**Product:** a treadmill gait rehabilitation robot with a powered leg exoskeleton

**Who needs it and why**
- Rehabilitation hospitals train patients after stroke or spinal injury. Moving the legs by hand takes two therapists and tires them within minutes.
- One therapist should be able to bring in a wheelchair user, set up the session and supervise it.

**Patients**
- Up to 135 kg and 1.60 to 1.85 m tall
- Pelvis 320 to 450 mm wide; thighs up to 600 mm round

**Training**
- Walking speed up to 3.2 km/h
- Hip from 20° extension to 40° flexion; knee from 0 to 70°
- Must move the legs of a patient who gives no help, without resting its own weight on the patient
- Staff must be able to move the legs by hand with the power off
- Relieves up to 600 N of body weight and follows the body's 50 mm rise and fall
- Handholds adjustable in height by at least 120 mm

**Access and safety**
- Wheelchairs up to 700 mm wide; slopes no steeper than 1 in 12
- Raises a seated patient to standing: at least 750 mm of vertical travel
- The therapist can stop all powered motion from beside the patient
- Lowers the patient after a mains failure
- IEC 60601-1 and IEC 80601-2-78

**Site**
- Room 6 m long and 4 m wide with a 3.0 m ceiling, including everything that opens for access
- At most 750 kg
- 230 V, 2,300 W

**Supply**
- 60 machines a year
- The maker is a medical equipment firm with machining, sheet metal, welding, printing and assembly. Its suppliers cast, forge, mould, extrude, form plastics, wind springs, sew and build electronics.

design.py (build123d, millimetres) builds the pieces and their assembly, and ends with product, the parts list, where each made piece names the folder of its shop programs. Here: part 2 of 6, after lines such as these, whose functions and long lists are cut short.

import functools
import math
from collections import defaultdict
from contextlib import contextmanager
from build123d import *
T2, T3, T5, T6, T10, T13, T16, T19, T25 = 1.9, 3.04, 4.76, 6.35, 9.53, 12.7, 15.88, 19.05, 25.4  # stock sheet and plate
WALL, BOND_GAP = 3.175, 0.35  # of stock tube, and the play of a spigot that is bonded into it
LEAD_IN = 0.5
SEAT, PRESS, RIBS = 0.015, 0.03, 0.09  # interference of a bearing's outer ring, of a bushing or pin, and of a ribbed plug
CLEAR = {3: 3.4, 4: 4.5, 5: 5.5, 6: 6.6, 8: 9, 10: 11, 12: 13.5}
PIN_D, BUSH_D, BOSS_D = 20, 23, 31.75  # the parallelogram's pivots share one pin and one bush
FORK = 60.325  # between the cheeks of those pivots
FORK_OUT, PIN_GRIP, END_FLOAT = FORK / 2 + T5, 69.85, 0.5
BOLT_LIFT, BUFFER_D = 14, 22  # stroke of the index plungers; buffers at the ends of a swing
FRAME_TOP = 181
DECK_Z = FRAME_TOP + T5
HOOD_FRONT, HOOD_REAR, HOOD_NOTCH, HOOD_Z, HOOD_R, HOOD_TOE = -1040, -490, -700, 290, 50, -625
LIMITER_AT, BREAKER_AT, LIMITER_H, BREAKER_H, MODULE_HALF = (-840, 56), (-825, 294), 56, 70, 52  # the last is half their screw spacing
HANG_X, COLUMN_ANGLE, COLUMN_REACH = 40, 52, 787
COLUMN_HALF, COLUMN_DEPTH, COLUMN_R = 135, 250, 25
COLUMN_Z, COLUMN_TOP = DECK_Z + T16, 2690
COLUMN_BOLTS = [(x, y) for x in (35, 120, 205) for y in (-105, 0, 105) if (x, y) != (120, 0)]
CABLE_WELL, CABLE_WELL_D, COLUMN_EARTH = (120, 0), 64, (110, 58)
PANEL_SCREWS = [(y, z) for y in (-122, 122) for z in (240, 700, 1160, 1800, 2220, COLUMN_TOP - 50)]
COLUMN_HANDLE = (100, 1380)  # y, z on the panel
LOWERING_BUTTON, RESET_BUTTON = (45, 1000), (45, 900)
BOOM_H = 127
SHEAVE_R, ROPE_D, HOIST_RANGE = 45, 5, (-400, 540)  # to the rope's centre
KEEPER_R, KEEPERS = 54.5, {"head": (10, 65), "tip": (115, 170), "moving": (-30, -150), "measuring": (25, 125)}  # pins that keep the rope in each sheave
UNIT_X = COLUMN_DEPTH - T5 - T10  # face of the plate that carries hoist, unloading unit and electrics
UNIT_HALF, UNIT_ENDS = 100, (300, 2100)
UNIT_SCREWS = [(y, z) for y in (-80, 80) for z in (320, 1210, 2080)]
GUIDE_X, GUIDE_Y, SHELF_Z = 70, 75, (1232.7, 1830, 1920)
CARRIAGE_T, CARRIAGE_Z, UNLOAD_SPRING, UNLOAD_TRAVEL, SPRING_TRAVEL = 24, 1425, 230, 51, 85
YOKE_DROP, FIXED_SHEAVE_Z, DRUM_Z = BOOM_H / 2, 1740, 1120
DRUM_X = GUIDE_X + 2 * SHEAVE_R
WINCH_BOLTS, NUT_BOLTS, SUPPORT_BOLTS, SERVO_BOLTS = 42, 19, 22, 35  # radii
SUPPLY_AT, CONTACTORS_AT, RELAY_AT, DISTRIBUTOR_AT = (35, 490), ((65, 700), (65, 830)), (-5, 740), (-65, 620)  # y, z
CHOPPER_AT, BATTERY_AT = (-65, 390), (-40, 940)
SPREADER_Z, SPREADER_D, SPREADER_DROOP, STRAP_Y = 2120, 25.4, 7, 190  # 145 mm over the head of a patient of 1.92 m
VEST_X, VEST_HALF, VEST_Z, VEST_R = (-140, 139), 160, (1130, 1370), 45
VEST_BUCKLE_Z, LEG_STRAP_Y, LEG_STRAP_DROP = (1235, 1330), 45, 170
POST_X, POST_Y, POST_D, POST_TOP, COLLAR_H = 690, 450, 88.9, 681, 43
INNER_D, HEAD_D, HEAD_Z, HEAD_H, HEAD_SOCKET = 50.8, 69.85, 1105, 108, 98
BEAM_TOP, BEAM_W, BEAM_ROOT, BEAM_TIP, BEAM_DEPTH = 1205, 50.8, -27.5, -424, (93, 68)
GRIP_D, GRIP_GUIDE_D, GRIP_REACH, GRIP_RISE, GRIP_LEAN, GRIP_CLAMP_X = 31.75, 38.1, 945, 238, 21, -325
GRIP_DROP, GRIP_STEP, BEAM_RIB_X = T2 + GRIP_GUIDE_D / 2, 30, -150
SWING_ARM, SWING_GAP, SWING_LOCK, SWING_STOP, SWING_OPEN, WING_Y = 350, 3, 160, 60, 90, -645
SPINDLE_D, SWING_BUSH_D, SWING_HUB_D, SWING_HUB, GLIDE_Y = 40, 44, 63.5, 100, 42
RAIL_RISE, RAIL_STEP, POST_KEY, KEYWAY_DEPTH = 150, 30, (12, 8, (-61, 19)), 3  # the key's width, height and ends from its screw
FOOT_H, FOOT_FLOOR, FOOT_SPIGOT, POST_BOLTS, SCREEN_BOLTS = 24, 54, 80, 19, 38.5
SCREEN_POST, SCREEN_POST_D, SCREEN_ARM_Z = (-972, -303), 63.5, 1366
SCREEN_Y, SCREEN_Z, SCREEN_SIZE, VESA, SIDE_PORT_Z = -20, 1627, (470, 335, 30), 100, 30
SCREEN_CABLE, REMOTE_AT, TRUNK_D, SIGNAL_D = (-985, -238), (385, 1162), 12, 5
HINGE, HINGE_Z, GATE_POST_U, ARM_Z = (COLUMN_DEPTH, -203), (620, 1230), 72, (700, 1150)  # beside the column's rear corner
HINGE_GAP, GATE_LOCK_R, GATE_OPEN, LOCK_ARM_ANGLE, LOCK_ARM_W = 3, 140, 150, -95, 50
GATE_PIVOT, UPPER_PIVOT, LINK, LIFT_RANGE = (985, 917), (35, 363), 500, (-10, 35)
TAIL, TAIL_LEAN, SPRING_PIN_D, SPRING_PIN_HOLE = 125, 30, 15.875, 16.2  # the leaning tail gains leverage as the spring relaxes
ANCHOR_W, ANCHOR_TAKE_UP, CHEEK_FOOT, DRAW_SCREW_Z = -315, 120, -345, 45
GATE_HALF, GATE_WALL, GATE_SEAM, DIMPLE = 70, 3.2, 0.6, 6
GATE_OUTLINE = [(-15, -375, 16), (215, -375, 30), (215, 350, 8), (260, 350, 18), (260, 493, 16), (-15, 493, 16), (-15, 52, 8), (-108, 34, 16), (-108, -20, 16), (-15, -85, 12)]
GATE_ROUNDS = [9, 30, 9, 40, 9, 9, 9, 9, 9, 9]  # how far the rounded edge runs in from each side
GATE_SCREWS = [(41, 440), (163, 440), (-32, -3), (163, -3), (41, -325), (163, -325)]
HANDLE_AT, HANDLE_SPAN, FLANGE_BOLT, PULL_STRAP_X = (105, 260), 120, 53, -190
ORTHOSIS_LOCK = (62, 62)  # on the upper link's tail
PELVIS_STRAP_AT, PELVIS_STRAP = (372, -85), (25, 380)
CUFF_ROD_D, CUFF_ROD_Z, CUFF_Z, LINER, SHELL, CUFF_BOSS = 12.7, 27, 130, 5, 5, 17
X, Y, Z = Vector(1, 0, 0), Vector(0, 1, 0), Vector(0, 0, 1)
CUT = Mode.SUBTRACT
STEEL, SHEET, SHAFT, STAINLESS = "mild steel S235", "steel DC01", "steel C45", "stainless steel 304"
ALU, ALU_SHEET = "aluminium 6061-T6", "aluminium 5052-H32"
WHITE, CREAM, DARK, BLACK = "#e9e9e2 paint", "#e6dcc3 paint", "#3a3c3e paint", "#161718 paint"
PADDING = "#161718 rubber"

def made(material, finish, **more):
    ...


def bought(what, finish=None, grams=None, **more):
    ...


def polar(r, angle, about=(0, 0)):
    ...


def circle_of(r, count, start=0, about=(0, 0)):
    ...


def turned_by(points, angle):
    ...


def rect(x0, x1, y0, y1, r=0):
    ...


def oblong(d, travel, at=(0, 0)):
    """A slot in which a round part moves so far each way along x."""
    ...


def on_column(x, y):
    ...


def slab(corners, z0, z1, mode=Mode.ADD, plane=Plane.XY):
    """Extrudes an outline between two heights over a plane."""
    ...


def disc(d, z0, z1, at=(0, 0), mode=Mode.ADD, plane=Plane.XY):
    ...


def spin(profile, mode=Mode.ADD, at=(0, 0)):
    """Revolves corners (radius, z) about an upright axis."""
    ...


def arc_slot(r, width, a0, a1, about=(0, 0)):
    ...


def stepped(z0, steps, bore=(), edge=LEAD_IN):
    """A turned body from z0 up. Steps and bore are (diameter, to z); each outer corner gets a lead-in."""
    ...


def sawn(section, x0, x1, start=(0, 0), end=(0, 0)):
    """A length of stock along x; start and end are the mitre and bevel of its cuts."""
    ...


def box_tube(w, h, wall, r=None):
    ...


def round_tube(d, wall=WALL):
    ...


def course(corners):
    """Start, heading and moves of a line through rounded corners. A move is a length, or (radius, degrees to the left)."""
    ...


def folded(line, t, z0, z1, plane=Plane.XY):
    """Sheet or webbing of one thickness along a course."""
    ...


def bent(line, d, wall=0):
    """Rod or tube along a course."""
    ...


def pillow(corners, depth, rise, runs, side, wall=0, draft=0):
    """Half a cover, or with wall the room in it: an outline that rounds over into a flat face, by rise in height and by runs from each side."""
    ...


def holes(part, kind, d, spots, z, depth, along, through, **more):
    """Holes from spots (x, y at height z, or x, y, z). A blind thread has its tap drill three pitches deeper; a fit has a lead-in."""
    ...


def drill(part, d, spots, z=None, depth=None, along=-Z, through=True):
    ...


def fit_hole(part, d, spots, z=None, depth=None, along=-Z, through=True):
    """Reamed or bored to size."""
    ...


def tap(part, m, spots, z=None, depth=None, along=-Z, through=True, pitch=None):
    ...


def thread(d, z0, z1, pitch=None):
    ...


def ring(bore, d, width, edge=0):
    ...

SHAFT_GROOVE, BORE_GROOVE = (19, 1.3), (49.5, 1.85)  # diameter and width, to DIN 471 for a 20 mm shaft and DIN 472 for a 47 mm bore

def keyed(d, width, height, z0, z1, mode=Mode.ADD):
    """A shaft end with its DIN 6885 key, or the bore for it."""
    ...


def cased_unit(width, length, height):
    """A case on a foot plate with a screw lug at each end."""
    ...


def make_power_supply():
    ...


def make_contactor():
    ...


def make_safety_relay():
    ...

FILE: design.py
@bought("fused distribution module 24 V with inrush limiter and CAN hub, 2 x 25 A, 3 x 20 A and 3 x 2 A", "grey plastic", 620)
def make_distributor():
    return cased_unit(66, 300, 40)


@bought("brake chopper 27 V with its resistor, 100 W continuous, 600 W for 2 s", "aluminium", 400)
def make_brake_chopper():
    return cased_unit(60, 80, 45)


@bought("backup battery unit 24 V 3 Ah LiFePO4 with charger, protection, thermistor and 10 A fuse", "dark grey paint", 1500)
def make_backup_battery():
    return cased_unit(110, 150, 70)


def push_button():
    with BuildPart() as p:
        stepped(-30, [(14, -10), (16, 0), (22, 3), (13, 6)])
        thread(16, 0, -10, 1.5)
    return p.part


@bought("momentary push button M16x1.5, one make contact 24 V", "#b3202a plastic", 20)
def make_lowering_button():
    return push_button()


@bought("momentary push button M16x1.5, blue, one make contact 24 V", "#1f4f9e plastic", 20)
def make_reset_button():
    return push_button()


def bolt_switch(reach):
    with BuildPart() as p:
        stepped(-reach, [(8, 23)], edge=0.3)
        slab(circle_of(7.5, 6), 0, 4)
        thread(8, 0, -reach, 1)
    return p.part


@bought("flush inductive proximity switch M8x1, 24 V PNP, 2 mm range, with lock nut", "stainless steel", 15)
def make_gate_switch():
    return bolt_switch(12)


@bought("flush inductive proximity switch M8x1, 40 long, 24 V PNP, 2 mm range, with lock nut", "stainless steel", 17)
def make_rail_switch():
    """Longer by the thickness of the deck that lies on the wing plate."""
    return bolt_switch(12 + T5)


@bought("toroidal medical isolating transformer 230 V 2500 VA with thermal fuse", "black plastic", 17000)
def make_transformer():
    with BuildPart() as p:
        spin([(4.5, 0), (92, 0, 10), (92, 90, 14), (24, 90, 6), (24, 21), (4.5, 21)])
    return p.part


@bought("inrush current limiter 230 V 16 A with bypass relay and earth terminals, 23 A peak", "grey plastic", 140)
def make_inrush_limiter():
    return cased_unit(36, 90, LIMITER_H)


@bought("cased two-pole circuit breaker 230 V 10 A, curve C, with terminals for two circuits and earth", "grey plastic", 280)
def make_secondary_breaker():
    return cased_unit(40, 90, BREAKER_H)


@bought("IEC 60320 C20 mains inlet 230 V with switch, two-pole 12 A breaker and filter", "black plastic", 140)
def make_mains_inlet():
    with BuildPart() as p:
        slab(rect(-26, 26, -30, 30, 4), 0, 3)
        slab(rect(-16, 16, -26, 26, 2), -45, 0)
        slab(rect(-11, 11, 11, 25, 1), 3, 7)
        drill(p, CLEAR[3], [(-21, 0), (21, 0)], 3)
    return p.part


@bought("earthing screw M5 x 10 with captive serrated lock washer", "zinc steel", 4)
def make_earth_stud():
    with BuildPart() as p:
        slab(circle_of(4.6, 6), 0, 4.5)
        stepped(-9, [(5, 0), (10, 1)], edge=0)
        thread(5, 0, -9)
    return p.part


@bought("rubber grommet 30 x 24", "black rubber", 4, material="rubber")
def make_grommet():
    with BuildPart() as p:
        stepped(-3, [(36, 0), (30, T2), (36, T2 + 3)], [(24, T2 + 3)])
    return p.part


def gland(m, bore):
    with BuildPart() as p:
        slab(circle_of((m + 4) / math.sqrt(3), 6), 0, 4)
        stepped(-8, [(m, 6), (m + 4, m + 6)])
        disc(bore, -8, m + 6, mode=CUT)
        thread(m, 0, -8, 1.5)
    return p.part


@bought("nylon cable gland M20x1.5 for 7 to 13 mm cable", "grey plastic", 12)
def make_trunk_gland():
    return gland(20, TRUNK_D)


@bought("nylon cable gland M16x1.5 for 5 mm cable", "grey plastic", 8)
def make_remote_gland():
    return gland(16, SIGNAL_D)


def tie_mount(size, height):
    with BuildPart() as p:
        slab(rect(-size / 2, size / 2, -size / 2, size / 2, 2), 0, 1)
        slab(rect(-4.5, 4.5, -3, 3, 1), 0, height)
        slab(rect(-2.6, 2.6, -4, 4), 1, height - 1, CUT)
    return p.part


TIE_HEIGHT = {"Tie mount": 5, "Small tie mount": 3.2, "Tie standoff": 25}


@bought("bonded cable tie mount 28 x 28", "black plastic", 2, material="PA6")
def make_tie_mount():
    return tie_mount(28, TIE_HEIGHT["Tie mount"])


@bought("bonded cable tie mount 12 x 12", "black plastic", 0.4, material="PA6")
def make_small_tie_mount():
    return tie_mount(12, TIE_HEIGHT["Small tie mount"])


@bought("cable tie mount on a 25 mm standoff with M4 stud", "black plastic", 3, material="PA6")
def make_tie_standoff():
    top = TIE_HEIGHT["Tie standoff"]
    with BuildPart() as p:
        stepped(-7, [(4, 0), (10, top)])
        slab(rect(-2.6, 2.6, -6, 6), top - 3.5, top - 1.5, CUT)
        thread(4, 0, -7)
    return p.part


@bought("clip-on ferrite sleeve for 11 to 13 mm cable", "dark grey plastic", 70)
def make_ferrite():
    with BuildPart() as p:
        stepped(-19.5, [(30, 19.5)], edge=3)
        disc(TRUNK_D, -19.5, 19.5, mode=CUT)
    return p.part


@bought("M23 hybrid panel socket, 4 contacts of 28 A for 2.5 mm2 and 8 for signals, M25x1.5 shank", "black plastic", 60)
def make_trunk_socket():
    with BuildPart() as p:
        stepped(-14, [(25, 0), (32, 4), (23, 18)])
        thread(25, 0, -14, 1.5)
        thread(23, 4, 18, 1)
    return p.part


TRUNK_PLUG = 64


@bought("M23 hybrid cable plug, 4 contacts of 28 A for 2.5 mm2 and 8 for signals, for 9 to 14 mm cable", "black plastic", 100)
def make_trunk_plug():
    with BuildPart() as p:
        stepped(0, [(28, 20), (25, 50), (20, TRUNK_PLUG)], edge=0.8)
        tap(p, 23, [(0, 0)], 0, 13, Z, pitch=1)
    return p.part


@bought("hoist remote control 24 V with stop button (two break contacts) and holding magnet", "black plastic", 140)
def make_remote():
    with BuildPart() as p:
        slab(rect(-24, 24, -42, 42, 10), 0, 22)
        for y in (-24, 0, 24):
            disc(16, 22, 24, (0, y))
    return p.part


# ---------------------------------------------------------------- screen
def post_foot(p, d, tube, floor=()):
    """The post is bonded over its spigot, and a screw locks it."""
    spigot, top = tube - 2 * WALL - BOND_GAP, FOOT_H + FOOT_SPIGOT
    stepped(0, [(d, FOOT_H), (spigot, top)], [*floor, (round(spigot) - 18, top)], 1)
    tap(p, 6, [(-spigot / 2, 0, FOOT_H + FOOT_SPIGOT / 2)], depth=10, along=X)


def post_tube(d, length):
    with BuildPart() as p:
        sawn(round_tube(d), 0, length)
        drill(p, CLEAR[6], [(FOOT_SPIGOT / 2, 0)], d / 2, WALL + 1)
    return p.part


@made(ALU, "aluminium")
def make_screen_foot():
    with BuildPart() as p:
        post_foot(p, 92, SCREEN_POST_D)
        drill(p, CLEAR[6], circle_of(SCREEN_BOLTS, 4, 45), 0, FOOT_H, Z)
    return p.part


SCREEN_ARM = 57.15


@made(STEEL, WHITE)
def make_screen_post():
    return post_tube(SCREEN_POST_D, SCREEN_ARM_Z - SCREEN_ARM / 2 - HOOD_Z - FOOT_H)


SCREEN_HEAD, SCREEN_SLEEVE = 35, 30
SCREEN_ARM_ENDS = (SCREEN_HEAD, SCREEN_Y - SCREEN_POST[1] + 60)


@made(STEEL, WHITE)
def make_screen_head():
    r, half = SCREEN_HEAD, SCREEN_ARM / 2
    with BuildPart() as p:
        slab([(-r, -r, r), (r, -r, 3), (r, r, 3), (-r, r, r)], -half, half)
        disc(52, -half, half - 8, mode=CUT)
    return p.part


@made(STEEL, WHITE)
def make_screen_sleeve():
    """The head's socket round the top of the post."""
    with BuildPart() as p:
        sawn(round_tube(69.85, 3), 0, SCREEN_SLEEVE)
    return p.part


@made(STEEL, WHITE)
def make_screen_arm():
    with BuildPart() as p:
        sawn(box_tube(SCREEN_ARM, SCREEN_ARM, 2, 5), *SCREEN_ARM_ENDS)
    return p.part


@bought("ribbed plug for 57 square tube", "#e9e9e2 plastic", 22, material="LDPE")
def make_arm_plug():
    half = SCREEN_ARM / 2
    with BuildPart() as p:
        slab(rect(-half, half, -half, half, 5), 0, 4)
        fillet(p.edges().group_by(Axis.Z)[-1], 3)
        slab(rect(2 - half, half - 2, 2 - half, half - 2, 3), -12, 0)
    return p.part


VESA_HOLES = rect(-VESA / 2, VESA / 2, -VESA / 2, VESA / 2)  # VESA MIS-D 100


@made(STEEL, WHITE)
def make_screen_neck():
    foot = SCREEN_ARM_Z + SCREEN_ARM / 2 - SCREEN_Z
    half = [(30, foot, 0), (30, -90, 20), (62, -62, 10), (62, 62, 10)]
    with BuildPart() as p:
        slab(half + [(-x, y, r) for x, y, r in half[::-1]], -T6, 0)
        drill(p, CLEAR[4], VESA_HOLES, 0, T6)
    return p.part


MONITOR = "22 inch capacitive touch monitor 24 V 25 W, HDMI, USB hub, VESA 100"
USB_A, USB_DEPTH = rect(-6, 6, -2.25, 2.25), 9  # USB type A
SIDE_PORT = Plane((SCREEN_SIZE[0] / 2, SIDE_PORT_Z, 21), Y, X)
PICTURE = rect(12 - SCREEN_SIZE[0] / 2, SCREEN_SIZE[0] / 2 - 12, 28 - SCREEN_SIZE[1] / 2, SCREEN_SIZE[1] / 2 - 13)


@bought(MONITOR, "#23282c plastic", 2300)
def make_monitor():
    w, h, t = SCREEN_SIZE
    with BuildPart() as p:
        slab(rect(-w / 2, w / 2, -h / 2, h / 2, 6), 12, t)
        slab(rect(-170, 170, -120, 120, 25), 0, 12)
        slab(rect(-50, 50, -h / 2 - 20, -h / 2 + 10, 8), 0, 20)
        slab(PICTURE, t - 4, t, CUT)
        slab(USB_A, -USB_DEPTH, 0, CUT, SIDE_PORT)
        tap(p, 4, VESA_HOLES, 0, 9, Z, False)
    return p.part


@bought(MONITOR, "#e3bd6c plastic", 900)
def make_monitor_panel():
    with BuildPart() as p:
        slab(PICTURE, SCREEN_SIZE[2] - 4, SCREEN_SIZE[2] - 1)
    return p.part


@bought("USB Bluetooth stick", "black plastic", 3)
def make_radio_stick():
    with BuildPart() as p:
        slab([(x, y + math.copysign(PRESS / 2, y)) for x, y, _ in USB_A], -USB_DEPTH, 0)  # the socket's springs grip it
        slab(rect(-8, 8, -4, 4, 2), 0, 16)
    return p.part


# ---------------------------------------------------------------- handrails
SWING_Z = DECK_Z + SWING_GAP
SPINDLE_HEAD, SPINDLE_END = 44.45, FRAME_TOP - SWING_HUB - END_FLOAT - SWING_Z
GLIDES = [(-SWING_ARM, -GLIDE_Y), (-SWING_ARM, GLIDE_Y)]


@made(STEEL, WHITE)
def make_swing_arm():
    """Carries the left post out of the orthoses' way. The flanks of its notched end meet the buffer."""
    half, notch = 68, -BUFFER_D / math.sqrt(2)
    with BuildPart() as p:
        slab([(-SWING_ARM - half, -half, half), (notch + half, -half, 5), (notch, 0), (notch + half, half, 5), (-SWING_ARM - half, half, half)], 0, T25)
        disc(2 * SWING_STOP - BUFFER_D - 3, 0, T25)
        disc(SPINDLE_HEAD + 0.3, 0, T25, mode=CUT)
        tap(p, 8, circle_of(POST_BOLTS, 4, 45, (-SWING_ARM, 0)), T25)
        tap(p, 20, [(-SWING_LOCK, 0)], T25, pitch=1.5)
        drill(p, 10, GLIDES, T25)
    return p.part


@made("structural steel S355", WHITE)
def make_swing_spindle():
    with BuildPart() as p:
        stepped(SPINDLE_END, [(SPINDLE_D - 0.02, 1), (SPINDLE_HEAD, T25 + 10)], edge=1)
        tap(p, 10, [(0, 0)], SPINDLE_END, 20, Z, False)
    return p.part


@made(STEEL, DARK)
def make_swing_hub():  # hangs in the wing plate
    return ring(SWING_BUSH_D, SWING_HUB_D, SWING_HUB, LEAD_IN)


SWING_BUSH = 30


@bought("wrapped PTFE-lined bronze bush 40 x 44 x 30", "bronze", 62, material="phosphor bronze")
def make_swing_bush():
    return ring(SPINDLE_D + 0.03, SWING_BUSH_D, SWING_BUSH, 0.3)


@bought("bronze thrust washer 40 x 70 x 3", "bronze", 68, material="phosphor bronze")
def make_thrust_washer():
    return ring(SPINDLE_D + 0.3, 70, SWING_GAP)


@bought("shaft end washer 10.5 x 56 x 4", "zinc steel", 75)
def make_spindle_washer():
    return ring(10.5, 56, 4)


LOCK_BUSH, LOCK_FLOAT = 16, 1.5


@bought("hardened slotted locating bush 22 x 16, slot 12.1 x 15.1", "blackened steel", 29)
def make_lock_bush():
    """Its slot points at the pivot: it holds the swing, and takes up what welding leaves in the radius."""
    with BuildPart() as p:
        disc(22, 0, LOCK_BUSH)
        slab(oblong(12.1, LOCK_FLOAT), 0, LOCK_BUSH, CUT)
        chamfer(p.edges().filter_by(Plane.XY), LEAD_IN)
    return p.part


@bought("press-in nylon glide 40 mm with bevelled rim", "white plastic", 6, material="PA6")
def make_glide():  # the bevel rides up onto the deck's edge
    sole, stem = 0.05 - SWING_GAP, (10 + RIBS) / 2
    with BuildPart() as p:
        spin([(0, sole), (13, sole), (20, sole + 2.5), (20, 0), (stem, 0), (stem, 11), (stem - 1, 12), (0, 12)])
    return p.part


@made(ALU, "aluminium")
def make_post_foot():
    """A long key reaches its screws through the collar."""
    with BuildPart() as p:
        post_foot(p, 100, POST_D, [(21, FOOT_FLOOR)])
        drill(p, CLEAR[8], circle_of(POST_BOLTS, 4, 45), 0, FOOT_FLOOR, Z)
    return p.part


def outer_post(z):
    return post_tube(POST_D, POST_TOP - z - FOOT_H)


@made(STEEL, CREAM)
def make_left_post():
    return outer_post(SWING_Z + T25)


@made(STEEL, CREAM)
def make_right_post():
    return outer_post(DECK_Z)


COLLAR_SCREW_Z, COLLAR_R, COLLAR_SPIGOT, PLUNGER_SEAT, KEY_SCREW_SEAT = 16, 44, 70, 42, 43
KEY_FLOOR = INNER_D / 2 - KEYWAY_DEPTH
COLLAR_KEYWAY = {"type": "keyway", "w": POST_KEY[0], "to": KEY_FLOOR + 0.2 + POST_KEY[1]}  # DIN 6885
POST_KEYWAY = rect(POST_KEY[2][0] - RAIL_RISE, POST_KEY[2][1], -POST_KEY[0] / 2 - 0.03, POST_KEY[0] / 2 + 0.03, POST_KEY[0] / 2)


@made(ALU, "aluminium")
def make_post_collar():
    with BuildPart() as p:
        stepped(-COLLAR_SPIGOT, [(POST_D - 2 * WALL - BOND_GAP, 0), (2 * COLLAR_R, COLLAR_H - 13), (72, COLLAR_H)], [(INNER_D + 0.2, COLLAR_H)], 1)
        slab(rect(0, COLLAR_KEYWAY["to"], -POST_KEY[0] / 2, POST_KEY[0] / 2), -COLLAR_SPIGOT, COLLAR_H, CUT)
        drill(p, 12, [(COLLAR_R, 0, COLLAR_SCREW_Z)], depth=COLLAR_R - KEY_SCREW_SEAT, along=-X, through=False)
        drill(p, CLEAR[6], [(KEY_SCREW_SEAT, 0, COLLAR_SCREW_Z)], depth=13, along=-X)
        drill(p, 24, [(-COLLAR_R, 0, COLLAR_SCREW_Z)], depth=COLLAR_R - PLUNGER_SEAT, along=X, through=False)
        tap(p, 16, [(-PLUNGER_SEAT, 0, COLLAR_SCREW_Z)], depth=18, along=X, pitch=1.5)
    return p.part


@made("brass C360", "brass")
def make_post_key():  # keeps the rail from turning, and stops it at both ends
    width, height, ends = POST_KEY
    with BuildPart() as p:
        slab(rect(*ends, 0.01 - width / 2, width / 2 - 0.01, width / 2 - 0.01), 0, height)
        tap(p, 6, [(0, 0)], height)
    return p.part


@made(STAINLESS, "stainless steel")
def make_inner_post():
    """The collar's plunger enters one of the holes, which sets the rail's height."""
    with BuildPart() as p:
        sawn(round_tube(INNER_D, T5), -250, HEAD_Z + HEAD_SOCKET - POST_TOP - COLLAR_SCREW_Z)
        drill(p, 8.5, [(-rise, 0) for rise in range(0, RAIL_RISE + 1, RAIL_STEP)], INNER_D / 2, 7)
        slab(POST_KEYWAY, -KEY_FLOOR, -INNER_D, CUT)
    return p.part


HEAD_SCREW_Z = 35


@made(STEEL, CREAM)
def make_rail_head():
    with BuildPart() as p:
        stepped(0, [(HEAD_D, HEAD_H)], [(INNER_D + 0.25, HEAD_SOCKET), (44, HEAD_H)], 1)
        tap(p, 8, [(HEAD_D / 2, 0, HEAD_SCREW_Z)], depth=11, along=-X)
    return p.part


@bought("flat cover plug 44 mm", "dark grey plastic", 10, material="LDPE")
def make_head_plug():
    with BuildPart() as p:
        stepped(-8, [(44 + RIBS, 0), (58, 2)])
    return p.part


BEAM_TAPER = math.degrees(math.atan2(BEAM_DEPTH[0] - BEAM_DEPTH[1], BEAM_ROOT - BEAM_TIP))


@made(SHEET, CREAM)
def make_rail_beam():
    y, top, (deep, shallow) = (BEAM_W - T2) / 2, -T2 / 2, BEAM_DEPTH
    with BuildPart() as p:
        folded(course([(-y, -deep), (-y, top, 1.5 * T2), (BEAM_W / 2, top)]), T2, BEAM_TIP, BEAM_ROOT, Plane.YZ)
        slab([(BEAM_ROOT, -deep), (BEAM_TIP, -shallow), (BEAM_TIP, -deep)], -BEAM_W, BEAM_W, CUT, Plane.XZ)
        disc(HEAD_D, -T2, 0, mode=CUT)
    return p.part


@made(SHEET, CREAM)
def make_beam_side():
    root = -math.sqrt((HEAD_D / 2) ** 2 - (BEAM_W / 2 - T2) ** 2)  # where it meets the head
    with BuildPart() as p:
        slab([(root, -BEAM_DEPTH[0]), (root, -T2), (BEAM_TIP, -T2), (BEAM_TIP, -BEAM_DEPTH[1])], 0, T2)
    return p.part


@made(SHEET, CREAM)
def make_beam_floor():
    slant = math.cos(math.radians(BEAM_TAPER))
    with BuildPart() as p:
        slab(rect((BEAM_TIP - BEAM_ROOT) / slant, 0, T2 - BEAM_W / 2, BEAM_W / 2 - T2), 0, T2)
        disc(HEAD_D + 0.6, 0, T2, (-BEAM_ROOT, 0), CUT)
        disc(16.2, 0, T2, ((GRIP_CLAMP_X - BEAM_ROOT) / slant, 0), CUT)
    return p.part


@made(STEEL, CREAM)
def make_beam_end():
    with BuildPart() as p:
        slab(rect(-BEAM_W / 2, BEAM_W / 2, -BEAM_DEPTH[1], 1, 4), -T3, 0)
        disc(GRIP_GUIDE_D + 0.1, -T3, 0, (0, -GRIP_DROP), CUT)
    return p.part


@made(STEEL, CREAM)
def make_grip_guide():
    with BuildPart() as p:
        sawn(round_tube(GRIP_GUIDE_D, 3), BEAM_TIP - T3, -130)
        drill(p, 9, [(GRIP_CLAMP_X, 0, -GRIP_GUIDE_D / 2)], depth=6, along=Z)
    return p.part


@made(STEEL, CREAM)
def make_beam_rib():  # ties the guide's rear end to the beam's sides
    with BuildPart() as p:
        slab(rect(T2 - BEAM_W / 2, BEAM_W / 2 - T2, -55, 0), 0, T3)
        disc(GRIP_GUIDE_D + 0.1, 0, T3, mode=CUT)
    return p.part


CLAMP_BOSS = 35


@made(STEEL, CREAM)
def make_clamp_boss():
    with BuildPart() as p:
        stepped(0, [(15.875, CLAMP_BOSS)])
        tap(p, 8, [(0, 0)], CLAMP_BOSS)
    return p.part


def leaning_grip(side):
    """The lever's stud passes one of the holes, which sets the reach and keeps the lean, and presses on the far wall."""
    up = Z.rotate(Axis.X, -90 - side * GRIP_LEAN)
    with BuildPart() as p:
        bent(course([(-200, 0), (-GRIP_REACH, 0, 60), (-GRIP_REACH, GRIP_RISE)]), GRIP_D, WALL)
        drill(p, 8.5, [X * (GRIP_CLAMP_X + k * GRIP_STEP) - up * GRIP_D / 2 for k in range(3)], depth=5, along=up)
    return p.part


@made("structural steel S355", BLACK)
def make_left_grip():
    return leaning_grip(-1)


@made("structural steel S355", BLACK)
def make_right_grip():
    return leaning_grip(1)


@bought("domed plug for 31.75 tube", "black plastic", 6, material="LDPE")
def make_grip_plug():
    r = (GRIP_D + RIBS) / 2 - WALL
    with BuildPart() as p:
        spin([(0, -12), (r, -12), (r, 0), (GRIP_D / 2, 0), (GRIP_D / 2, 7, 6), (0, 7)])
    return p.part


# ---------------------------------------------------------------- column and boom
COLUMN_PLAN = [(0, -COLUMN_HALF), (COLUMN_DEPTH, -COLUMN_HALF, COLUMN_R), (COLUMN_DEPTH, COLUMN_HALF, COLUMN_R), (0, COLUMN_HALF)]
ROPE_X = GUIDE_X - SHEAVE_R
BOOM_SHEAVES = (ROPE_X - SHEAVE_R, SHEAVE_R - COLUMN_REACH)
TRUNK_GLANDS, REMOTE_GLAND = [(70, 400), (105, 360)], (40, 330)  # x, z on the gate's side and on the other
SWITCH_GLAND = (190, 1340)  # on the gate's side
HANDLE_SCREWS = [(0, -HANDLE_SPAN / 2), (0, HANDLE_SPAN / 2)]


def keeper_spots(sheave, about=(0, 0)):
    return [polar(KEEPER_R, angle, about) for angle in KEEPERS[sheave]]


def column_half(side, glands):
    """The halves are butt welded down the back, and the seam is ground flush."""
    y, x, r = side * (COLUMN_HALF - T5 / 2), COLUMN_DEPTH - T5 / 2, COLUMN_R - T5 / 2
    with BuildPart() as p:
        folded(course([(T5, y), (x, y, r), (x, 0)]), T5, COLUMN_Z, COLUMN_TOP)
        drill(p, 10, [(COLUMN_DEPTH, *at) for at in UNIT_SCREWS if at[0] * side > 0], depth=T5, along=-X)
        for m, spots in glands.items():
            tap(p, m, [(x, side * COLUMN_HALF, z) for x, z in spots], depth=T5, along=Y * -side, pitch=1.5)
    return p.part


@made(STEEL, CREAM)
def make_rear_column_half():
    return column_half(-1, {20: TRUNK_GLANDS, 16: [SWITCH_GLAND]})


@made(STEEL, CREAM)
def make_front_column_half():
    return column_half(1, {16: [REMOTE_GLAND, LOWERING_BUTTON, RESET_BUTTON]})


@made(STEEL, CREAM)
def make_column_frame():
    with BuildPart() as p:
        slab(rect(-COLUMN_HALF, COLUMN_HALF, COLUMN_Z, COLUMN_TOP), 0, T5)
        slab(rect(-112, 112, UNIT_ENDS[0] - 40, COLUMN_TOP - 110, 15), 0, T5, CUT)
        tap(p, 5, PANEL_SCREWS, T5)
    return p.part


@made(ALU_SHEET, "#aeb6c8 paint")
def make_column_panel():
    with BuildPart() as p:
        slab(rect(4 - COLUMN_HALF, COLUMN_HALF - 4, COLUMN_Z + 8, COLUMN_TOP - 12, 5), -T2, 0)
        drill(p, 6.5, PANEL_SCREWS + [(COLUMN_HANDLE[0], COLUMN_HANDLE[1] + z) for _, z in HANDLE_SCREWS], 0, T2)
    return p.part


@made(STEEL, CREAM)
def make_column_foot():
    with BuildPart() as p:
        slab(COLUMN_PLAN, 0, T16)
        disc(CABLE_WELL_D, 0, T16, CABLE_WELL, CUT)
        drill(p, CLEAR[12], COLUMN_BOLTS, T16)
        tap(p, 5, [COLUMN_EARTH], T16)
    return p.part


@made(STEEL, CREAM)
def make_column_top():
    with BuildPart() as p:
        slab(COLUMN_PLAN, 0, T13)
        drill(p, 20, [(ROPE_X, 0)], T13)
    return p.part


BOOM_TUBE, BOOM_ENDS = box_tube(PIN_GRIP, BOOM_H, T5), (-COLUMN_REACH - 40, COLUMN_DEPTH - 20)


@made(STEEL, CREAM)
def make_boom():
    with BuildPart() as p:
        sawn(BOOM_TUBE, *BOOM_ENDS)
        drill(p, 20, [(x, 0, -BOOM_H / 2) for x in (ROPE_X, -COLUMN_REACH)], depth=T5, along=Z)
        fit_hole(p, PIN_D, [(x, -PIN_GRIP / 2, 0) for x in BOOM_SHEAVES], depth=PIN_GRIP, along=Y)
        for sheave, centre in zip(("head", "tip"), BOOM_SHEAVES):
            fit_hole(p, 8 - PRESS, [(x, -PIN_GRIP / 2, z) for x, z in keeper_spots(sheave, (centre, 0))], depth=PIN_GRIP, along=Y)
    return p.part


@bought("ribbed plug for 127 x 70 tube", "#e6dcc3 plastic", 45, material="LDPE")
def make_boom_plug():
    w, h = 69.85 / 2, BOOM_H / 2
    with BuildPart() as p:
        slab(rect(-w, w, -h, h, 7), 0, 5)
        fillet(p.edges().group_by(Axis.Z)[-1], 3)
        slab(rect(T5 - w, w - T5, T5 - h, h - T5, T5 / 2), -14, 0)
    return p.part


@bought("flanged nylon guide bush 12 x 20 x 18", "black plastic", 5, material="PA6")
def make_rope_bush():
    with BuildPart() as p:
        stepped(-2, [(26, 0), (20 + RIBS, 18)], [(12, 18)], 0.8)
    return p.part


HINGE_PIN_SCREWS = circle_of(19, 2, 0)
LUG_WALL, LUG_REACH, SWITCH_SCREW = -COLUMN_HALF - HINGE[1], 150, 20
GATE_CATCHES = [polar(GATE_LOCK_R, LOCK_ARM_ANGLE + turn) for turn in (0, GATE_OPEN)]
GATE_STOPS = [turned_by([(110, side * (LOCK_ARM_W + BUFFER_D) / 2)], LOCK_ARM_ANGLE + turn)[0] for side, turn in ((-1, 0), (1, GATE_OPEN))]


def hinge_bore(p):
    fit_hole(p, 25, [(0, 0)], T19)
    tap(p, 5, HINGE_PIN_SCREWS, T19)


@made(STEEL, CREAM)
def make_lower_hinge_lug():
    """Welded round the column's rear corner; the origin is on the gate's axis."""
    with BuildPart() as p:
        slab([(-LUG_REACH, LUG_WALL), (-50, -50, 30), (50, -50, 30), (50, LUG_REACH, 10), (0, LUG_REACH), (0, LUG_WALL, 10)], 0, T19)
        hinge_bore(p)
    return p.part


@made(STEEL, CREAM)
def make_upper_hinge_lug():
    """Also the quadrant that the gate is bolted to, shut and open."""
    with BuildPart() as p:
        slab([(-LUG_REACH, LUG_WALL), (-45, -200), (200, -200), (200, 200), (0, 200), (0, LUG_WALL, 10)], 0, T19)
        disc(2 * (GATE_LOCK_R + 22), 0, T19, mode=Mode.INTERSECT)
        slab(arc_slot(80, 55, LOCK_ARM_ANGLE + 30, LOCK_ARM_ANGLE + GATE_OPEN - 30), 0, T19, CUT)
        hinge_bore(p)
        fit_hole(p, 16 - PRESS, GATE_STOPS, T19)
        fit_hole(p, 22 - PRESS, GATE_CATCHES, T19)
        tap(p, 5, circle_of(SWITCH_SCREW, 2, 0, GATE_CATCHES[0]), T19)
    return p.part


@made(STEEL, "zinc steel")
def make_switch_plate():
    with BuildPart() as p:
        slab(oblong(24, SWITCH_SCREW - 2), 0, T5)
        drill(p, CLEAR[5], circle_of(SWITCH_SCREW, 2), T5)
        tap(p, 8, [(0, 0)], T5, pitch=1)
    return p.part


PIN_SHOULDER = PIN_GRIP + END_FLOAT  # the nut is tightened on it, and leaves the coated fork free
PIN_RELIEF, PIN_END = (9.4, PIN_SHOULDER, PIN_SHOULDER + 3.15), PIN_SHOULDER + 19  # diameter and ends of the thread's undercut
PIN_FLATS = [rect(12, 27, -16, 16), rect(-27, -12, -16, 16)]  # for a 24 mm spanner

def pivot_bolt(head):
    with BuildPart() as p:
        stepped(-head, [(28, 0), (PIN_D - 0.02, PIN_SHOULDER), (12, PIN_END)])
        spin(rect(PIN_RELIEF[0] / 2, 9, *PIN_RELIEF[1:]), CUT)
        for flat in PIN_FLATS:
            slab(flat, -head, 0, CUT)
        thread(12, PIN_END, PIN_RELIEF[2])
    return p.part


@made(SHAFT, "zinc steel")
def make_pivot_pin():
    return pivot_bolt(6)


# ---------------------------------------------------------------- hoist and unloading unit
SHEAVE_RIM = 49.3
ROPE_GROOVE_R, ROPE_GROOVE_FLARE = 2.75, 15  # its flanks open, so the rope is not pinched and runs in clear of the rim
ROPE_GROOVE_CENTRE = SHEAVE_R - ROPE_D / 2 + ROPE_GROOVE_R
SHEAVE_GROOVE = (BORE_GROOVE[0], 7, 7 + BORE_GROOVE[1])  # a circlip holds the bearing against the shoulder


@made(ALU, "aluminium")
def make_sheave():
    apex = (ROPE_GROOVE_CENTRE - ROPE_GROOVE_R / math.sin(math.radians(ROPE_GROOVE_FLARE)), 0)
    with BuildPart() as p:
        stepped(-9, [(2 * SHEAVE_RIM, 9), (60, 13)], [(41, -7), (47 - SEAT, 13)])
        spin([(*apex, ROPE_GROOVE_R), *(polar(20, side * ROPE_GROOVE_FLARE, apex) for side in (-1, 1))], CUT)
        spin(rect(0, SHEAVE_GROOVE[0] / 2, *SHEAVE_GROOVE[1:]), CUT)
    return p.part


@made(ALU, "aluminium")
def make_sheave_spacer():
    return ring(20.2, 28, 22.95, LEAD_IN)


PIN_KEEPER_EDGE, PIN_KEEPER_SCREWS = PIN_D / 2 + 0.5, [(-16, 21), (16, 21)]


@bought("load pin 20 mm, 10 kN, with keeper slot and amplifier", "stainless steel", 260)
def make_rope_load_pin():
    """It reads along y, square to the floor of its slot."""
    with BuildPart() as p:
        add(pivot_bolt(14))
        slab(rect(-16, 16, -16, 0.05 - PIN_KEEPER_EDGE), -T5 - END_FLOAT, 0, CUT)
    return p.part


@made(STEEL, "zinc steel")
def make_pin_keeper():
    """An axle holder after DIN 15058: it stands in the load pin's slot, and keeps the pin reading along the rope."""
    with BuildPart() as p:
        slab(rect(-25, 25, PIN_KEEPER_EDGE, PIN_KEEPER_EDGE + 20, 2), 0, T5)
        drill(p, CLEAR[5], PIN_KEEPER_SCREWS, T5)
    return p.part


UNITS = ((make_power_supply, SUPPLY_AT, 132), *((make_contactor, at, 42) for at in CONTACTORS_AT), (make_safety_relay, RELAY_AT, 56),
         (make_distributor, DISTRIBUTOR_AT, 157), (make_brake_chopper, CHOPPER_AT, 47), (make_backup_battery, BATTERY_AT, 82))  # each with half its screw spacing


@made(STEEL, DARK)
def make_unit_plate():
    with BuildPart() as p:
        slab(rect(-UNIT_HALF, UNIT_HALF, *UNIT_ENDS, 8), 0, T10)
        for z0, z1 in ((1290, 1620), (1960, 2050)):
            slab(rect(-50, 50, z0, z1, 25), 0, T10, CUT)
        tap(p, 8, UNIT_SCREWS, T10)
        tap(p, 4, [(y, z + side * half) for _, (y, z), half in UNITS for side in (-1, 1)], T10)
    return p.part


def shelf(top):
    """Holds the guide rods' ends; the origin is on the screw's axis."""
    with BuildPart() as p:
        slab([(-32, -UNIT_HALF, 15), (UNIT_X - GUIDE_X, -UNIT_HALF), (UNIT_X - GUIDE_X, UNIT_HALF), (-32, UNIT_HALF, 15)], 0, T13)
        if top:
            disc(36.4, 0, T13, mode=CUT)
            tap(p, 4, circle_of(SUPPORT_BOLTS, 4, 45), T13)
        else:
            slab(rect(3 * SHEAVE_R - 10, 3 * SHEAVE_R + 10, -25, 25, 9), 0, T13, CUT)
        fit_hole(p, PIN_D, [(0, -GUIDE_Y), (0, GUIDE_Y)], T13)
        tap(p, 6, [(-32, side * GUIDE_Y, T13 / 2) for side in (-1, 1)], depth=23, along=X)
    return p.part


@made(STEEL, DARK)
def make_lower_shelf():
    return shelf(False)


@made(STEEL, DARK)
def make_upper_shelf():
    return shelf(True)


@made(STEEL, DARK)
def make_motor_shelf():
    with BuildPart() as p:
        slab([(-36, -45, 8), (UNIT_X - GUIDE_X, -45), (UNIT_X - GUIDE_X, 45), (-36, 45, 8)], 0, T10)
        disc(50.2, 0, T10, mode=CUT)
        tap(p, 5, circle_of(SERVO_BOLTS, 4, 45), T10)
    return p.part


@made(STEEL, DARK)
def make_sheave_lug():
    """Also the gusset under the upper shelf."""
    back, top = UNIT_X - DRUM_X, SHELF_Z[1] - FIXED_SHEAVE_Z
    with BuildPart() as p:
        slab([(-44, -25, 25), (back, -80), (back, top), (-44, top)], 0, T5)
        fit_hole(p, PIN_D, [(0, 0)], T5)
        fit_hole(p, 8 - PRESS, keeper_spots("measuring"), T5)
        tap(p, 5, PIN_KEEPER_SCREWS, T5)
    return p.part


@made(STEEL, DARK)
def make_winch_bracket():
    with BuildPart() as p:
        slab([(-50, -50, 15), (UNIT_X - DRUM_X, -75), (UNIT_X - DRUM_X, 75), (-50, 50, 15)], 0, T10)
        disc(50.3, 0, T10, mode=CUT)
        drill(p, CLEAR[8], circle_of(WINCH_BOLTS, 4, 45), T10)
    return p.part


WINCH = "servo worm gear motor 24 V 250 W 450:1 with drive, encoder, geared end switches, battery lowering input and spring brake 2 N m"
WINCH_FACE = 42


@bought(WINCH, "grey paint", 6800)
def make_winch_motor():
    with BuildPart() as p:
        slab(rect(-62, 56, -60, 56, 14), -64, 0)
        slab(rect(-68, -8, -62, -2, 8), 60, 220, plane=Plane.XZ)
        disc(50, 0, 4)
        disc(25.1, -40, 4, mode=CUT)
        tap(p, 8, circle_of(WINCH_BOLTS, 4, 45), 0, 16, through=False)
    return p.part


@bought(WINCH, "steel", 450)
def make_winch_shaft():
    with BuildPart() as p:
        disc(25, -40, 20)
        keyed(25, 8, 3, 20, 76)
    return p.part


DRUM_HALF, DRUM_RIM, DRUM_ENDS, BOLLARD_AT, BOLLARD_H = 18, 112, (-22, 36), (34, 0), 9
DRUM_KEYWAY = {"type": "keyway", "w": 8, "to": 15.8}  # DIN 6885


@made(ALU, "aluminium")
def make_drum():
    with BuildPart() as p:
        stepped(DRUM_ENDS[0], [(DRUM_RIM, 22), (42, DRUM_ENDS[1])], [(25.02, DRUM_ENDS[1])])
        spin(rect(SHEAVE_R - ROPE_D / 2, DRUM_RIM, -DRUM_HALF, DRUM_HALF), CUT)
        slab(rect(0, DRUM_KEYWAY["to"], -DRUM_KEYWAY["w"] / 2, DRUM_KEYWAY["w"] / 2), *DRUM_ENDS, CUT)
        tap(p, 6, [(-21, 0, 29)], depth=9.5, along=X)
        tap(p, 8, [BOLLARD_AT], 22, 19, through=False)
        holes(p, "sunk", 8, [(0, 48)], 22, 4, -Z, True, head=11)  # the rope passes out to its bollard
    return p.part


@made(STAINLESS, "stainless steel")
def make_rope_bollard():
    """Holds the eye that is spliced into the rope's inner end."""
    with BuildPart() as p:
        stepped(0, [(15, 6), (24, BOLLARD_H)])
        drill(p, 8.4, [(0, 0)], 0, BOLLARD_H, Z)
    return p.part


GUIDE_ROD = SHELF_Z[1] + T13 - SHELF_Z[0]


@bought("hardened and ground guide shaft 20 h6 x 610", "steel", 1360, material="bearing steel 100Cr6")
def make_guide_rod():
    with BuildPart() as p:
        stepped(0, [(PIN_D - 0.01, GUIDE_ROD)])
    return p.part


BUSHING = 42


@bought("linear ball bushing LM20UU", "steel", 90)
def make_ball_bushing():
    return ring(PIN_D + 0.03, 32, BUSHING, LEAD_IN)


YOKE_SCREWS = [(-18, 0), (18, 0)]


def carriage(driven):
    with BuildPart() as p:
        slab(rect(-30, 30, -UNIT_HALF, UNIT_HALF, 20), 0, CARRIAGE_T)
        fit_hole(p, 32.02, [(0, -GUIDE_Y), (0, GUIDE_Y)], CARRIAGE_T)  # H7; the bushings are set in retaining compound while on their rods
        if driven:
            fit_hole(p, 28.1, [(0, 0)], CARRIAGE_T)
            tap(p, 5, circle_of(NUT_BOLTS, 4, 45), CARRIAGE_T, 12, through=False)
        else:
            drill(p, CLEAR[5], YOKE_SCREWS, CARRIAGE_T)
            drill(p, 20, [(0, 0)], CARRIAGE_T)
    return p.part


@made(ALU, "aluminium")
def make_sheave_carriage():
    return carriage(False)


@made(ALU, "aluminium")
def make_drive_carriage():
    return carriage(True)


@made(STEEL, "zinc steel")
def make_sheave_yoke():
    with BuildPart() as p:
        sawn(BOOM_TUBE, -60, 60)
        tap(p, 5, YOKE_SCREWS, YOKE_DROP, T5)
        holes(p, "sunk", 13, [(-SHEAVE_R, 0), (SHEAVE_R, 0)], YOKE_DROP, T5, -Z, True, head=15)
        fit_hole(p, PIN_D, [(0, -PIN_GRIP / 2, 0)], depth=PIN_GRIP, along=Y)
        fit_hole(p, 8 - PRESS, [(x, -PIN_GRIP / 2, z) for x, z in keeper_spots("moving")], depth=PIN_GRIP, along=Y)
    return p.part


UNLOAD_COIL = {"wire": 5.5, "outer": 50, "active_coils": 17, "free_length": 290}


@made("spring steel", "blackened steel")
def make_unloading_spring():
    return ring(UNLOAD_COIL["outer"] - 2 * UNLOAD_COIL["wire"], UNLOAD_COIL["outer"], UNLOAD_SPRING)


@made(ALU, "aluminium")
def make_stop_sleeve():
    """Keeps the springs from going solid while the patient is hoisted."""
    proud = BUSHING - CARRIAGE_T
    length = UNLOAD_SPRING - SPRING_TRAVEL - proud
    with BuildPart() as p:
        stepped(0, [(37, length)], [(32.1, proud), (25, length)])
    return p.part


@bought("slit clamp collar 20 x 40 x 15 with its screw", "blackened steel", 100)
def make_shaft_collar():
    with BuildPart() as p:
        stepped(0, [(40, 15)], [(PIN_D - 0.01, 15)])
        slab(rect(0, 25, -0.8, 0.8), 0, 15, CUT)
    return p.part


UNLOAD_SCREW, UNLOAD_THREAD = "ball screw 16 x 5, 270 long, free end tapped M6, with flange nut", 212


@bought(UNLOAD_SCREW, "steel", 360)
def make_unloading_screw():
    with BuildPart() as p:
        stepped(-UNLOAD_THREAD, [(16, 0), (12, 36), (10, 58)])
        tap(p, 6, [(0, 0)], -UNLOAD_THREAD, 12, Z, False)
    return p.part


@bought(UNLOAD_SCREW, "steel", 190)
def make_unloading_nut():
    with BuildPart() as p:
        stepped(-30, [(28, 0), (48, 10)], [(16.1, 10)])
        drill(p, CLEAR[5], circle_of(NUT_BOLTS, 4, 45), 10)
    return p.part


SUPPORT = "fixed support bearing unit FK12, angular-contact pair with lock nut"


@bought(SUPPORT, "blackened steel", 220)
def make_screw_support():
    with BuildPart() as p:
        stepped(-12, [(36, 0), (54, 12)], [(19.1, 12)])
        drill(p, CLEAR[4], circle_of(SUPPORT_BOLTS, 4, 45), 12)
    return p.part


@bought(SUPPORT, "steel", 40)
def make_screw_support_inner():
    return ring(12, 19, 30)


@bought("jaw coupling 30 x 40, bores 10 and 14", "aluminium", 60)
def make_coupling():
    with BuildPart() as p:
        stepped(0, [(30, 40)], [(10, 20), (14, 40)])
        tap(p, 5, [(-15, 0, 8), (-15, 0, 32)], depth=11, along=X)
    return p.part


UNLOAD_MOTOR = "servo motor 24 V 400 W 1.27 N m 3000 rpm with drive, encoder and spring brake 5 N m"


@bought(UNLOAD_MOTOR, "black paint", 1900)
def make_unloading_motor():
    with BuildPart() as p:
        slab(rect(-31, 31, -31, 31, 4), 0, 8)
        stepped(-3, [(50, 0), (59, 165)])
        disc(14.1, -3, 60, mode=CUT)
        drill(p, CLEAR[5], circle_of(SERVO_BOLTS, 4, 45), 8)
    return p.part


@bought(UNLOAD_MOTOR, "steel", 120)
def make_unloading_rotor():
    with BuildPart() as p:
        stepped(-38, [(14, 60)])
    return p.part


# ---------------------------------------------------------------- spreader and harness
SPREADER_BEND, SPREADER_EYE = 80, 42
SPREADER_SAG = SPREADER_BEND * (1 / math.cos(math.radians(SPREADER_DROOP)) - 1)
WEBBING = "#121314 fabric"


@made(STAINLESS, "stainless steel")
def make_spreader_bar():
    x, z = polar(STRAP_Y + 90, -SPREADER_DROOP)
    with BuildPart() as p:
        bent(course([(-x, z + 115), (-x, z, 52), (0, 0, SPREADER_BEND), (x, z, 52), (x, z + 115)]), SPREADER_D)
    return p.part


@made(STAINLESS, "stainless steel")
def make_spreader_eye():
    r = SPREADER_D / 2 + 0.1
    with BuildPart() as p:
        slab(rect(-34, 20, -34, SPREADER_EYE + 18, 14), -T6 / 2, T6 / 2)
        slab(rect(-r, 40, -r, r, r), -T6, T6, CUT)
        disc(14, -T6, T6, (0, SPREADER_EYE), CUT)
    return p.part


VEST_T, STRAP_T, STRAP_W = 4, 2, 45
STRAP_X = (VEST_X[0] - STRAP_T / 2, VEST_X[1] + STRAP_T / 2)
STRAP_KNEE, STRAP_BUCKLE, STRAP_TAIL = -680, -710, 150  # the tails let the straps out by 100 mm
BUCKLE_LIFT = 5  # from the sewn tab to the strap that runs through its buckle
SHOULDER_X = (STRAP_X[0] - BUCKLE_LIFT, STRAP_X[1] + BUCKLE_LIFT)


@made("fabric", WEBBING)
def make_harness_vest():
    front, back, y = VEST_X[0] + VEST_T / 2, VEST_X[1] - VEST_T / 2, VEST_HALF - VEST_T / 2
    with BuildPart() as p:
        folded(course([(front, -3), *rect(front, back, -y, y, VEST_R), (front, 3)]), VEST_T, 0, VEST_Z[1] - VEST_Z[0])
    return p.part


@made("fabric", WEBBING)
def make_shoulder_strap():
    """Runs from a buckle on the vest's chest over the spreader bar to one on its back."""
    r, end = (SPREADER_D + STRAP_T) / 2, STRAP_BUCKLE - STRAP_TAIL
    front, back = (math.atan2(abs(x), -STRAP_KNEE) + math.asin(r / math.hypot(x, STRAP_KNEE)) * -1 for x in SHOULDER_X)
    rise = (SHOULDER_X[1] - SHOULDER_X[0]) / (math.tan(front) + math.tan(back))
    apex = (SHOULDER_X[0] + rise * math.tan(front), STRAP_KNEE + rise, r)
    with BuildPart() as p:
        folded(course([(SHOULDER_X[0], end), (SHOULDER_X[0], STRAP_KNEE, 30), apex, (SHOULDER_X[1], STRAP_KNEE, 30), (SHOULDER_X[1], end)]), STRAP_T, -STRAP_W / 2, STRAP_W / 2)
    return p.part


def cam_buckle():
    with BuildPart() as p:
        slab(rect(-28, 28, -18, 18, 6), -4, 6)
        slab(rect(-STRAP_W / 2, STRAP_W / 2, -20, 20), -STRAP_T / 2, STRAP_T / 2, CUT)
        slab(rect(-19, 19, -4, 10, 3), 0, 6, CUT)
    return p.part


SHOULDER_BUCKLE = "cam buckle clip for 45 mm webbing, 5 kN, on a sew-on tab"


@bought(SHOULDER_BUCKLE, WEBBING, 8, material="fabric")
def make_shoulder_buckle_tab():
    with BuildPart() as p:
        slab(rect(-STRAP_W / 2, STRAP_W / 2, -110, 10), -STRAP_T / 2, STRAP_T / 2)
    return p.part


@bought(SHOULDER_BUCKLE, "blackened steel", 70)
def make_shoulder_buckle():
    return cam_buckle()


def leg_loop(top, inside=0):
    (front, back), low, r = STRAP_X, inside - LEG_STRAP_DROP, 100 - inside
    return course([(front + inside, top), (front + inside, low, r), (back - inside, low, r), (back - inside, top)])


@made("fabric", WEBBING)
def make_leg_strap():
    """Opens, and is drawn tight, at the buckle under the vest's front."""
    with BuildPart() as p:
        folded(leg_loop(70), STRAP_T, -STRAP_W / 2, STRAP_W / 2)
    return p.part


@made("foam", PADDING)
def make_leg_strap_pad():
    t = 2 * LINER
    with BuildPart() as p:
        folded(leg_loop(-58, (STRAP_T + t) / 2), t, -35, 35)
    return p.part


@made("fabric", WEBBING)
def make_pelvis_strap():
    """Ties the vest's side buckle to the hip carrier once the gate is shut; undone, its hook-and-loop face holds it folded in three."""
    (width, length), r = PELVIS_STRAP, 1.5 * STRAP_T
    with BuildPart() as p:
        folded(((18, STRAP_T / 2), 180, [length / 3 + 30, (r, -180), length / 3 - 10, (r, 180), length / 3 - 10]), STRAP_T, -width / 2, width / 2, Plane.YZ)
        drill(p, CLEAR[6], [(0, 0)], STRAP_T)
    return p.part


SIDE_BUCKLE = "cam buckle for 25 mm webbing on a sew-on tab"


@bought(SIDE_BUCKLE, WEBBING, 4, material="fabric")
def make_side_buckle_tab():
    with BuildPart() as p:
        slab(rect(-60, 10, -PELVIS_STRAP[0] / 2, PELVIS_STRAP[0] / 2), 0, STRAP_T)
    return p.part


@bought(SIDE_BUCKLE, "zinc steel", 30, material="zinc")
def make_side_buckle():
    with BuildPart() as p:
        slab(rect(-5, 35, -17, 17, 4), STRAP_T, 10)
        slab(rect(22, 29, -13, 13, 1), 0, 10, CUT)
    return p.part


@bought("cam buckle clip for 45 mm webbing", "blackened steel", 70)
def make_buckle():  # the leg strap parts here, but is drawn as one length
    return cam_buckle()


VEST_CLOSURE = "side-release buckle with two tails of 45 mm webbing"


@bought(VEST_CLOSURE, WEBBING, 8, material="fabric")
def make_vest_tails():
    with BuildPart() as p:
        slab(rect(-55, 55, -STRAP_W / 2, STRAP_W / 2), 0, STRAP_T)  # both as one strip
    return p.part


@bought(VEST_CLOSURE, "black plastic", 37, material="PA6")
def make_vest_buckle():
    with BuildPart() as p:
        slab(rect(-32, 32, -27, 27, 8), STRAP_T, 12)
    return p.part


# ---------------------------------------------------------------- gate
HINGE_AT = on_column(*HINGE)
STILE, ARM_W, ARM_H, STILE_CAP = 63.5, 50.8, 76.2, 18
FLANGE_Y = FORK_OUT + T10
GATE_ARM = Vector(GATE_PIVOT[0] + GATE_POST_U, FLANGE_Y) - Vector(HINGE_AT)
ARM_REACH, GATE_HEADING = GATE_ARM.length, round(math.degrees(math.atan2(GATE_ARM.Y, GATE_ARM.X)), 2)
FLANGE_BOLTS = [(GATE_POST_U, z - GATE_PIVOT[1] + side * FLANGE_BOLT) for z in ARM_Z for side in (-1, 1)]
TAIL_AT = polar(TAIL, TAIL_LEAN)
SPRING_U = UPPER_PIVOT[0] + TAIL_AT[0]
LOCK_AT = tuple(a + b for a, b in zip(UPPER_PIVOT, turned_by([ORTHOSIS_LOCK], -LIFT_RANGE[1])[0]))


@made(STEEL, CREAM)
def make_gate_stile():
    with BuildPart() as p:
        sawn(box_tube(STILE, STILE, T5), 0, HINGE_Z[1] - HINGE_Z[0])
    return p.part


@made(STEEL, CREAM)
def make_stile_cap():
    with BuildPart() as p:
        stepped(0, [(95.25, STILE_CAP)], [(36, STILE_CAP - 12), (42 - SEAT, STILE_CAP)])
    return p.part


@made(STEEL, CREAM)
def make_lock_disc():
    """Caps the stile; its arm carries the plunger, and meets a buffer at each end of the swing."""
    r = LOCK_ARM_W / 2
    half = [(-45, -45, 30), (45, -45, 20), (70, -r, 20), (GATE_LOCK_R + r, -r, r)]
    with BuildPart() as p:
        slab(half + [(x, -y, radius) for x, y, radius in half[::-1]], 0, T25)
        disc(36, 0, T25, mode=CUT)
        fit_hole(p, 42 + SEAT, [(0, 0)], T25, 12, through=False)  # the outer ring floats in it
        tap(p, 20, [(GATE_LOCK_R, 0)], T25, pitch=1.5)
    return p.part


def hinge_pin(shoulder):
    with BuildPart() as p:
        stepped(-6, [(50, 0), (24.98, shoulder), (PIN_D + 0.01, T19 + HINGE_GAP + 15)])
        drill(p, CLEAR[5], HINGE_PIN_SCREWS, -6, 6, Z)
    return p.part


@made(SHAFT, "zinc steel")
def make_hinge_pin():  # the gate stands on its shoulder
    return hinge_pin(T19 + HINGE_GAP)


@made(SHAFT, "zinc steel")
def make_upper_hinge_pin():  # no shoulder meets the upper bearing
    return hinge_pin(T19)


@made(STEEL, CREAM)
def make_gate_arm():
    with BuildPart() as p:
        sawn(box_tube(ARM_W, ARM_H, WALL), STILE / 2, ARM_REACH, end=(90 + GATE_HEADING, 0))
    return p.part


@made(STEEL, CREAM)
def make_arm_flange():
    with BuildPart() as p:
        slab(rect(-38, 38, -68, 68, 10), 0, T10)
        tap(p, 10, [(0, -FLANGE_BOLT), (0, FLANGE_BOLT)], T10)
    return p.part


@made(STEEL, DARK)
def make_gate_post():
    with BuildPart() as p:
        sawn(box_tube(FORK, FORK, T5), -305, 305)
        drill(p, 16.5, [(w, 0) for u, w in FLANGE_BOLTS], FORK / 2, FORK)
    return p.part


@made(STEEL, "blackened steel")
def make_post_sleeve():  # keeps a flange bolt from crushing the post
    with BuildPart() as p:
        stepped(0, [(15.875, FORK)])
        drill(p, CLEAR[10], [(0, 0)], FORK)
    return p.part


@made(STEEL, DARK)
def make_gate_cheek():
    with BuildPart() as p:
        slab([(22, CHEEK_FOOT, 12), (180, CHEEK_FOOT, 12), (180, 470, 12), (4, 470, 12), (4, 40, 15), (-48, 20, 12), (-48, -22, 12), (22, -60, 20)], 0, T5)
        for w0, w1 in ((-165, -40), (35, 290)):
            slab(rect(112, 160, w0, w1, 20), 0, T5, CUT)
        slab(arc_slot(TAIL, SPRING_PIN_D + 0.6, TAIL_LEAN - LIFT_RANGE[1] + 0.1, TAIL_LEAN - LIFT_RANGE[0] - 0.1, UPPER_PIVOT), 0, T5, CUT)  # its ends stop the lift
        r = SPRING_PIN_HOLE / 2 + 0.1
        slab(rect(SPRING_U - r, SPRING_U + r, ANCHOR_W - 10 - r, ANCHOR_W + ANCHOR_TAKE_UP + r, r), 0, T5, CUT)  # the spring is hooked on slack at its top
        fit_hole(p, PIN_D, [(0, 0), UPPER_PIVOT], T5)
        drill(p, CLEAR[10], FLANGE_BOLTS, T5)
        tap(p, 6, GATE_SCREWS, T5)
        tap(p, 16, [LOCK_AT], T5, pitch=1.5)
    return p.part


STANDOFF = GATE_HALF - DIMPLE - GATE_WALL - FORK_OUT


@bought("hexagon spacer M6 x 26, male and female", "zinc steel", 16)
def make_cover_spacer():
    with BuildPart() as p:
        slab(circle_of(5.77, 6), 0, STANDOFF)
        disc(6, -4.7, 0)
        thread(6, 0, -4.7)
        tap(p, 6, [(0, 0)], STANDOFF, 12, through=False)
    return p.part


WASHER_T = 1.6


@bought("ISO7089 M6")
def make_cover_washer():
    return ring(6.4, 12, WASHER_T)


LINK_SLOTS = [rect(-130, -19, -70, 75), rect(-30, 10, 375, 510), rect(-30, 130, 478, 510)]  # in the rim, for the links
LINK_SLOT_HALF = 26
ARM_WINDOWS = [rect(GATE_POST_U - 60, GATE_POST_U + 44, z - GATE_PIVOT[1] - 72, z - GATE_PIVOT[1] + 72, 10) for z in ARM_Z]


@functools.cache
def gate_body(side, wall=0):
    """The outside of a gate cover, or with wall the tool that it is formed over."""
    floor = GATE_HALF - DIMPLE - wall
    with BuildPart() as p:
        add(pillow(GATE_OUTLINE, GATE_HALF, 20, GATE_ROUNDS, side, wall, 3))
        for at in GATE_SCREWS:
            r = 7 + 0.6 * wall
            spin([(0, side * floor), (r, side * floor, wall + 0.5), (r + 5, side * (floor + 9)), (0, side * (floor + 9))], CUT, at)
    return p.part


def gate_cover(side):
    skin, room = gate_body(side), gate_body(side, GATE_WALL)
    with BuildPart() as p:
        add(skin)
        add(room, mode=CUT)
        split(bisect_by=Plane.XY.offset(side * GATE_SEAM / 2), keep=Keep.TOP if side > 0 else Keep.BOTTOM)
        for slot in LINK_SLOTS:
            slab(slot, -LINK_SLOT_HALF, LINK_SLOT_HALF, CUT)
        for window in ARM_WINDOWS * (side < 0):
            slab(window, -GATE_HALF - 1, -60, CUT)
        drill(p, 7.5, GATE_SCREWS, side * (GATE_HALF - DIMPLE), GATE_WALL, Z * -side)
        if side > 0:
            drill(p, CLEAR[6], [(HANDLE_AT[0], HANDLE_AT[1] + k * HANDLE_SPAN / 2) for k in (-1, 1)], GATE_HALF, GATE_WALL)
        else:
            drill(p, 34, [LOCK_AT], -GATE_HALF, GATE_WALL, Z)
    return p.part


@made("ABS", CREAM)
def make_left_gate_cover():
    return gate_cover(1)


@made("ABS", CREAM)
def make_right_gate_cover():
    return gate_cover(-1)


def bridge_handle():
    out, gap = HANDLE_SPAN / 2 + 9, HANDLE_SPAN / 2 - 9
    with BuildPart() as p:
        slab([(-out, 0), (-gap, 0), (-gap, 27, 8), (gap, 27, 8), (gap, 0), (out, 0), (out, 40, 18), (-out, 40, 18)], -10, 10, plane=Plane.YZ)
        fillet([e for e in p.edges() if abs(e.center().X) > 9 and e.center().Z > 1], 4)
        tap(p, 6, HANDLE_SCREWS, 0, 12, Z, False)
    return p.part


@bought("nylon bridge handle, 120 mm centres, M6 inserts", "black plastic", 60, material="PA6-GF30")
def make_pull_handle():
    return bridge_handle()


@bought("grey nylon bridge handle, 120 mm centres, M6 inserts", "#8b9096 plastic", 60, material="PA6-GF30")
def make_column_handle():
    return bridge_handle()
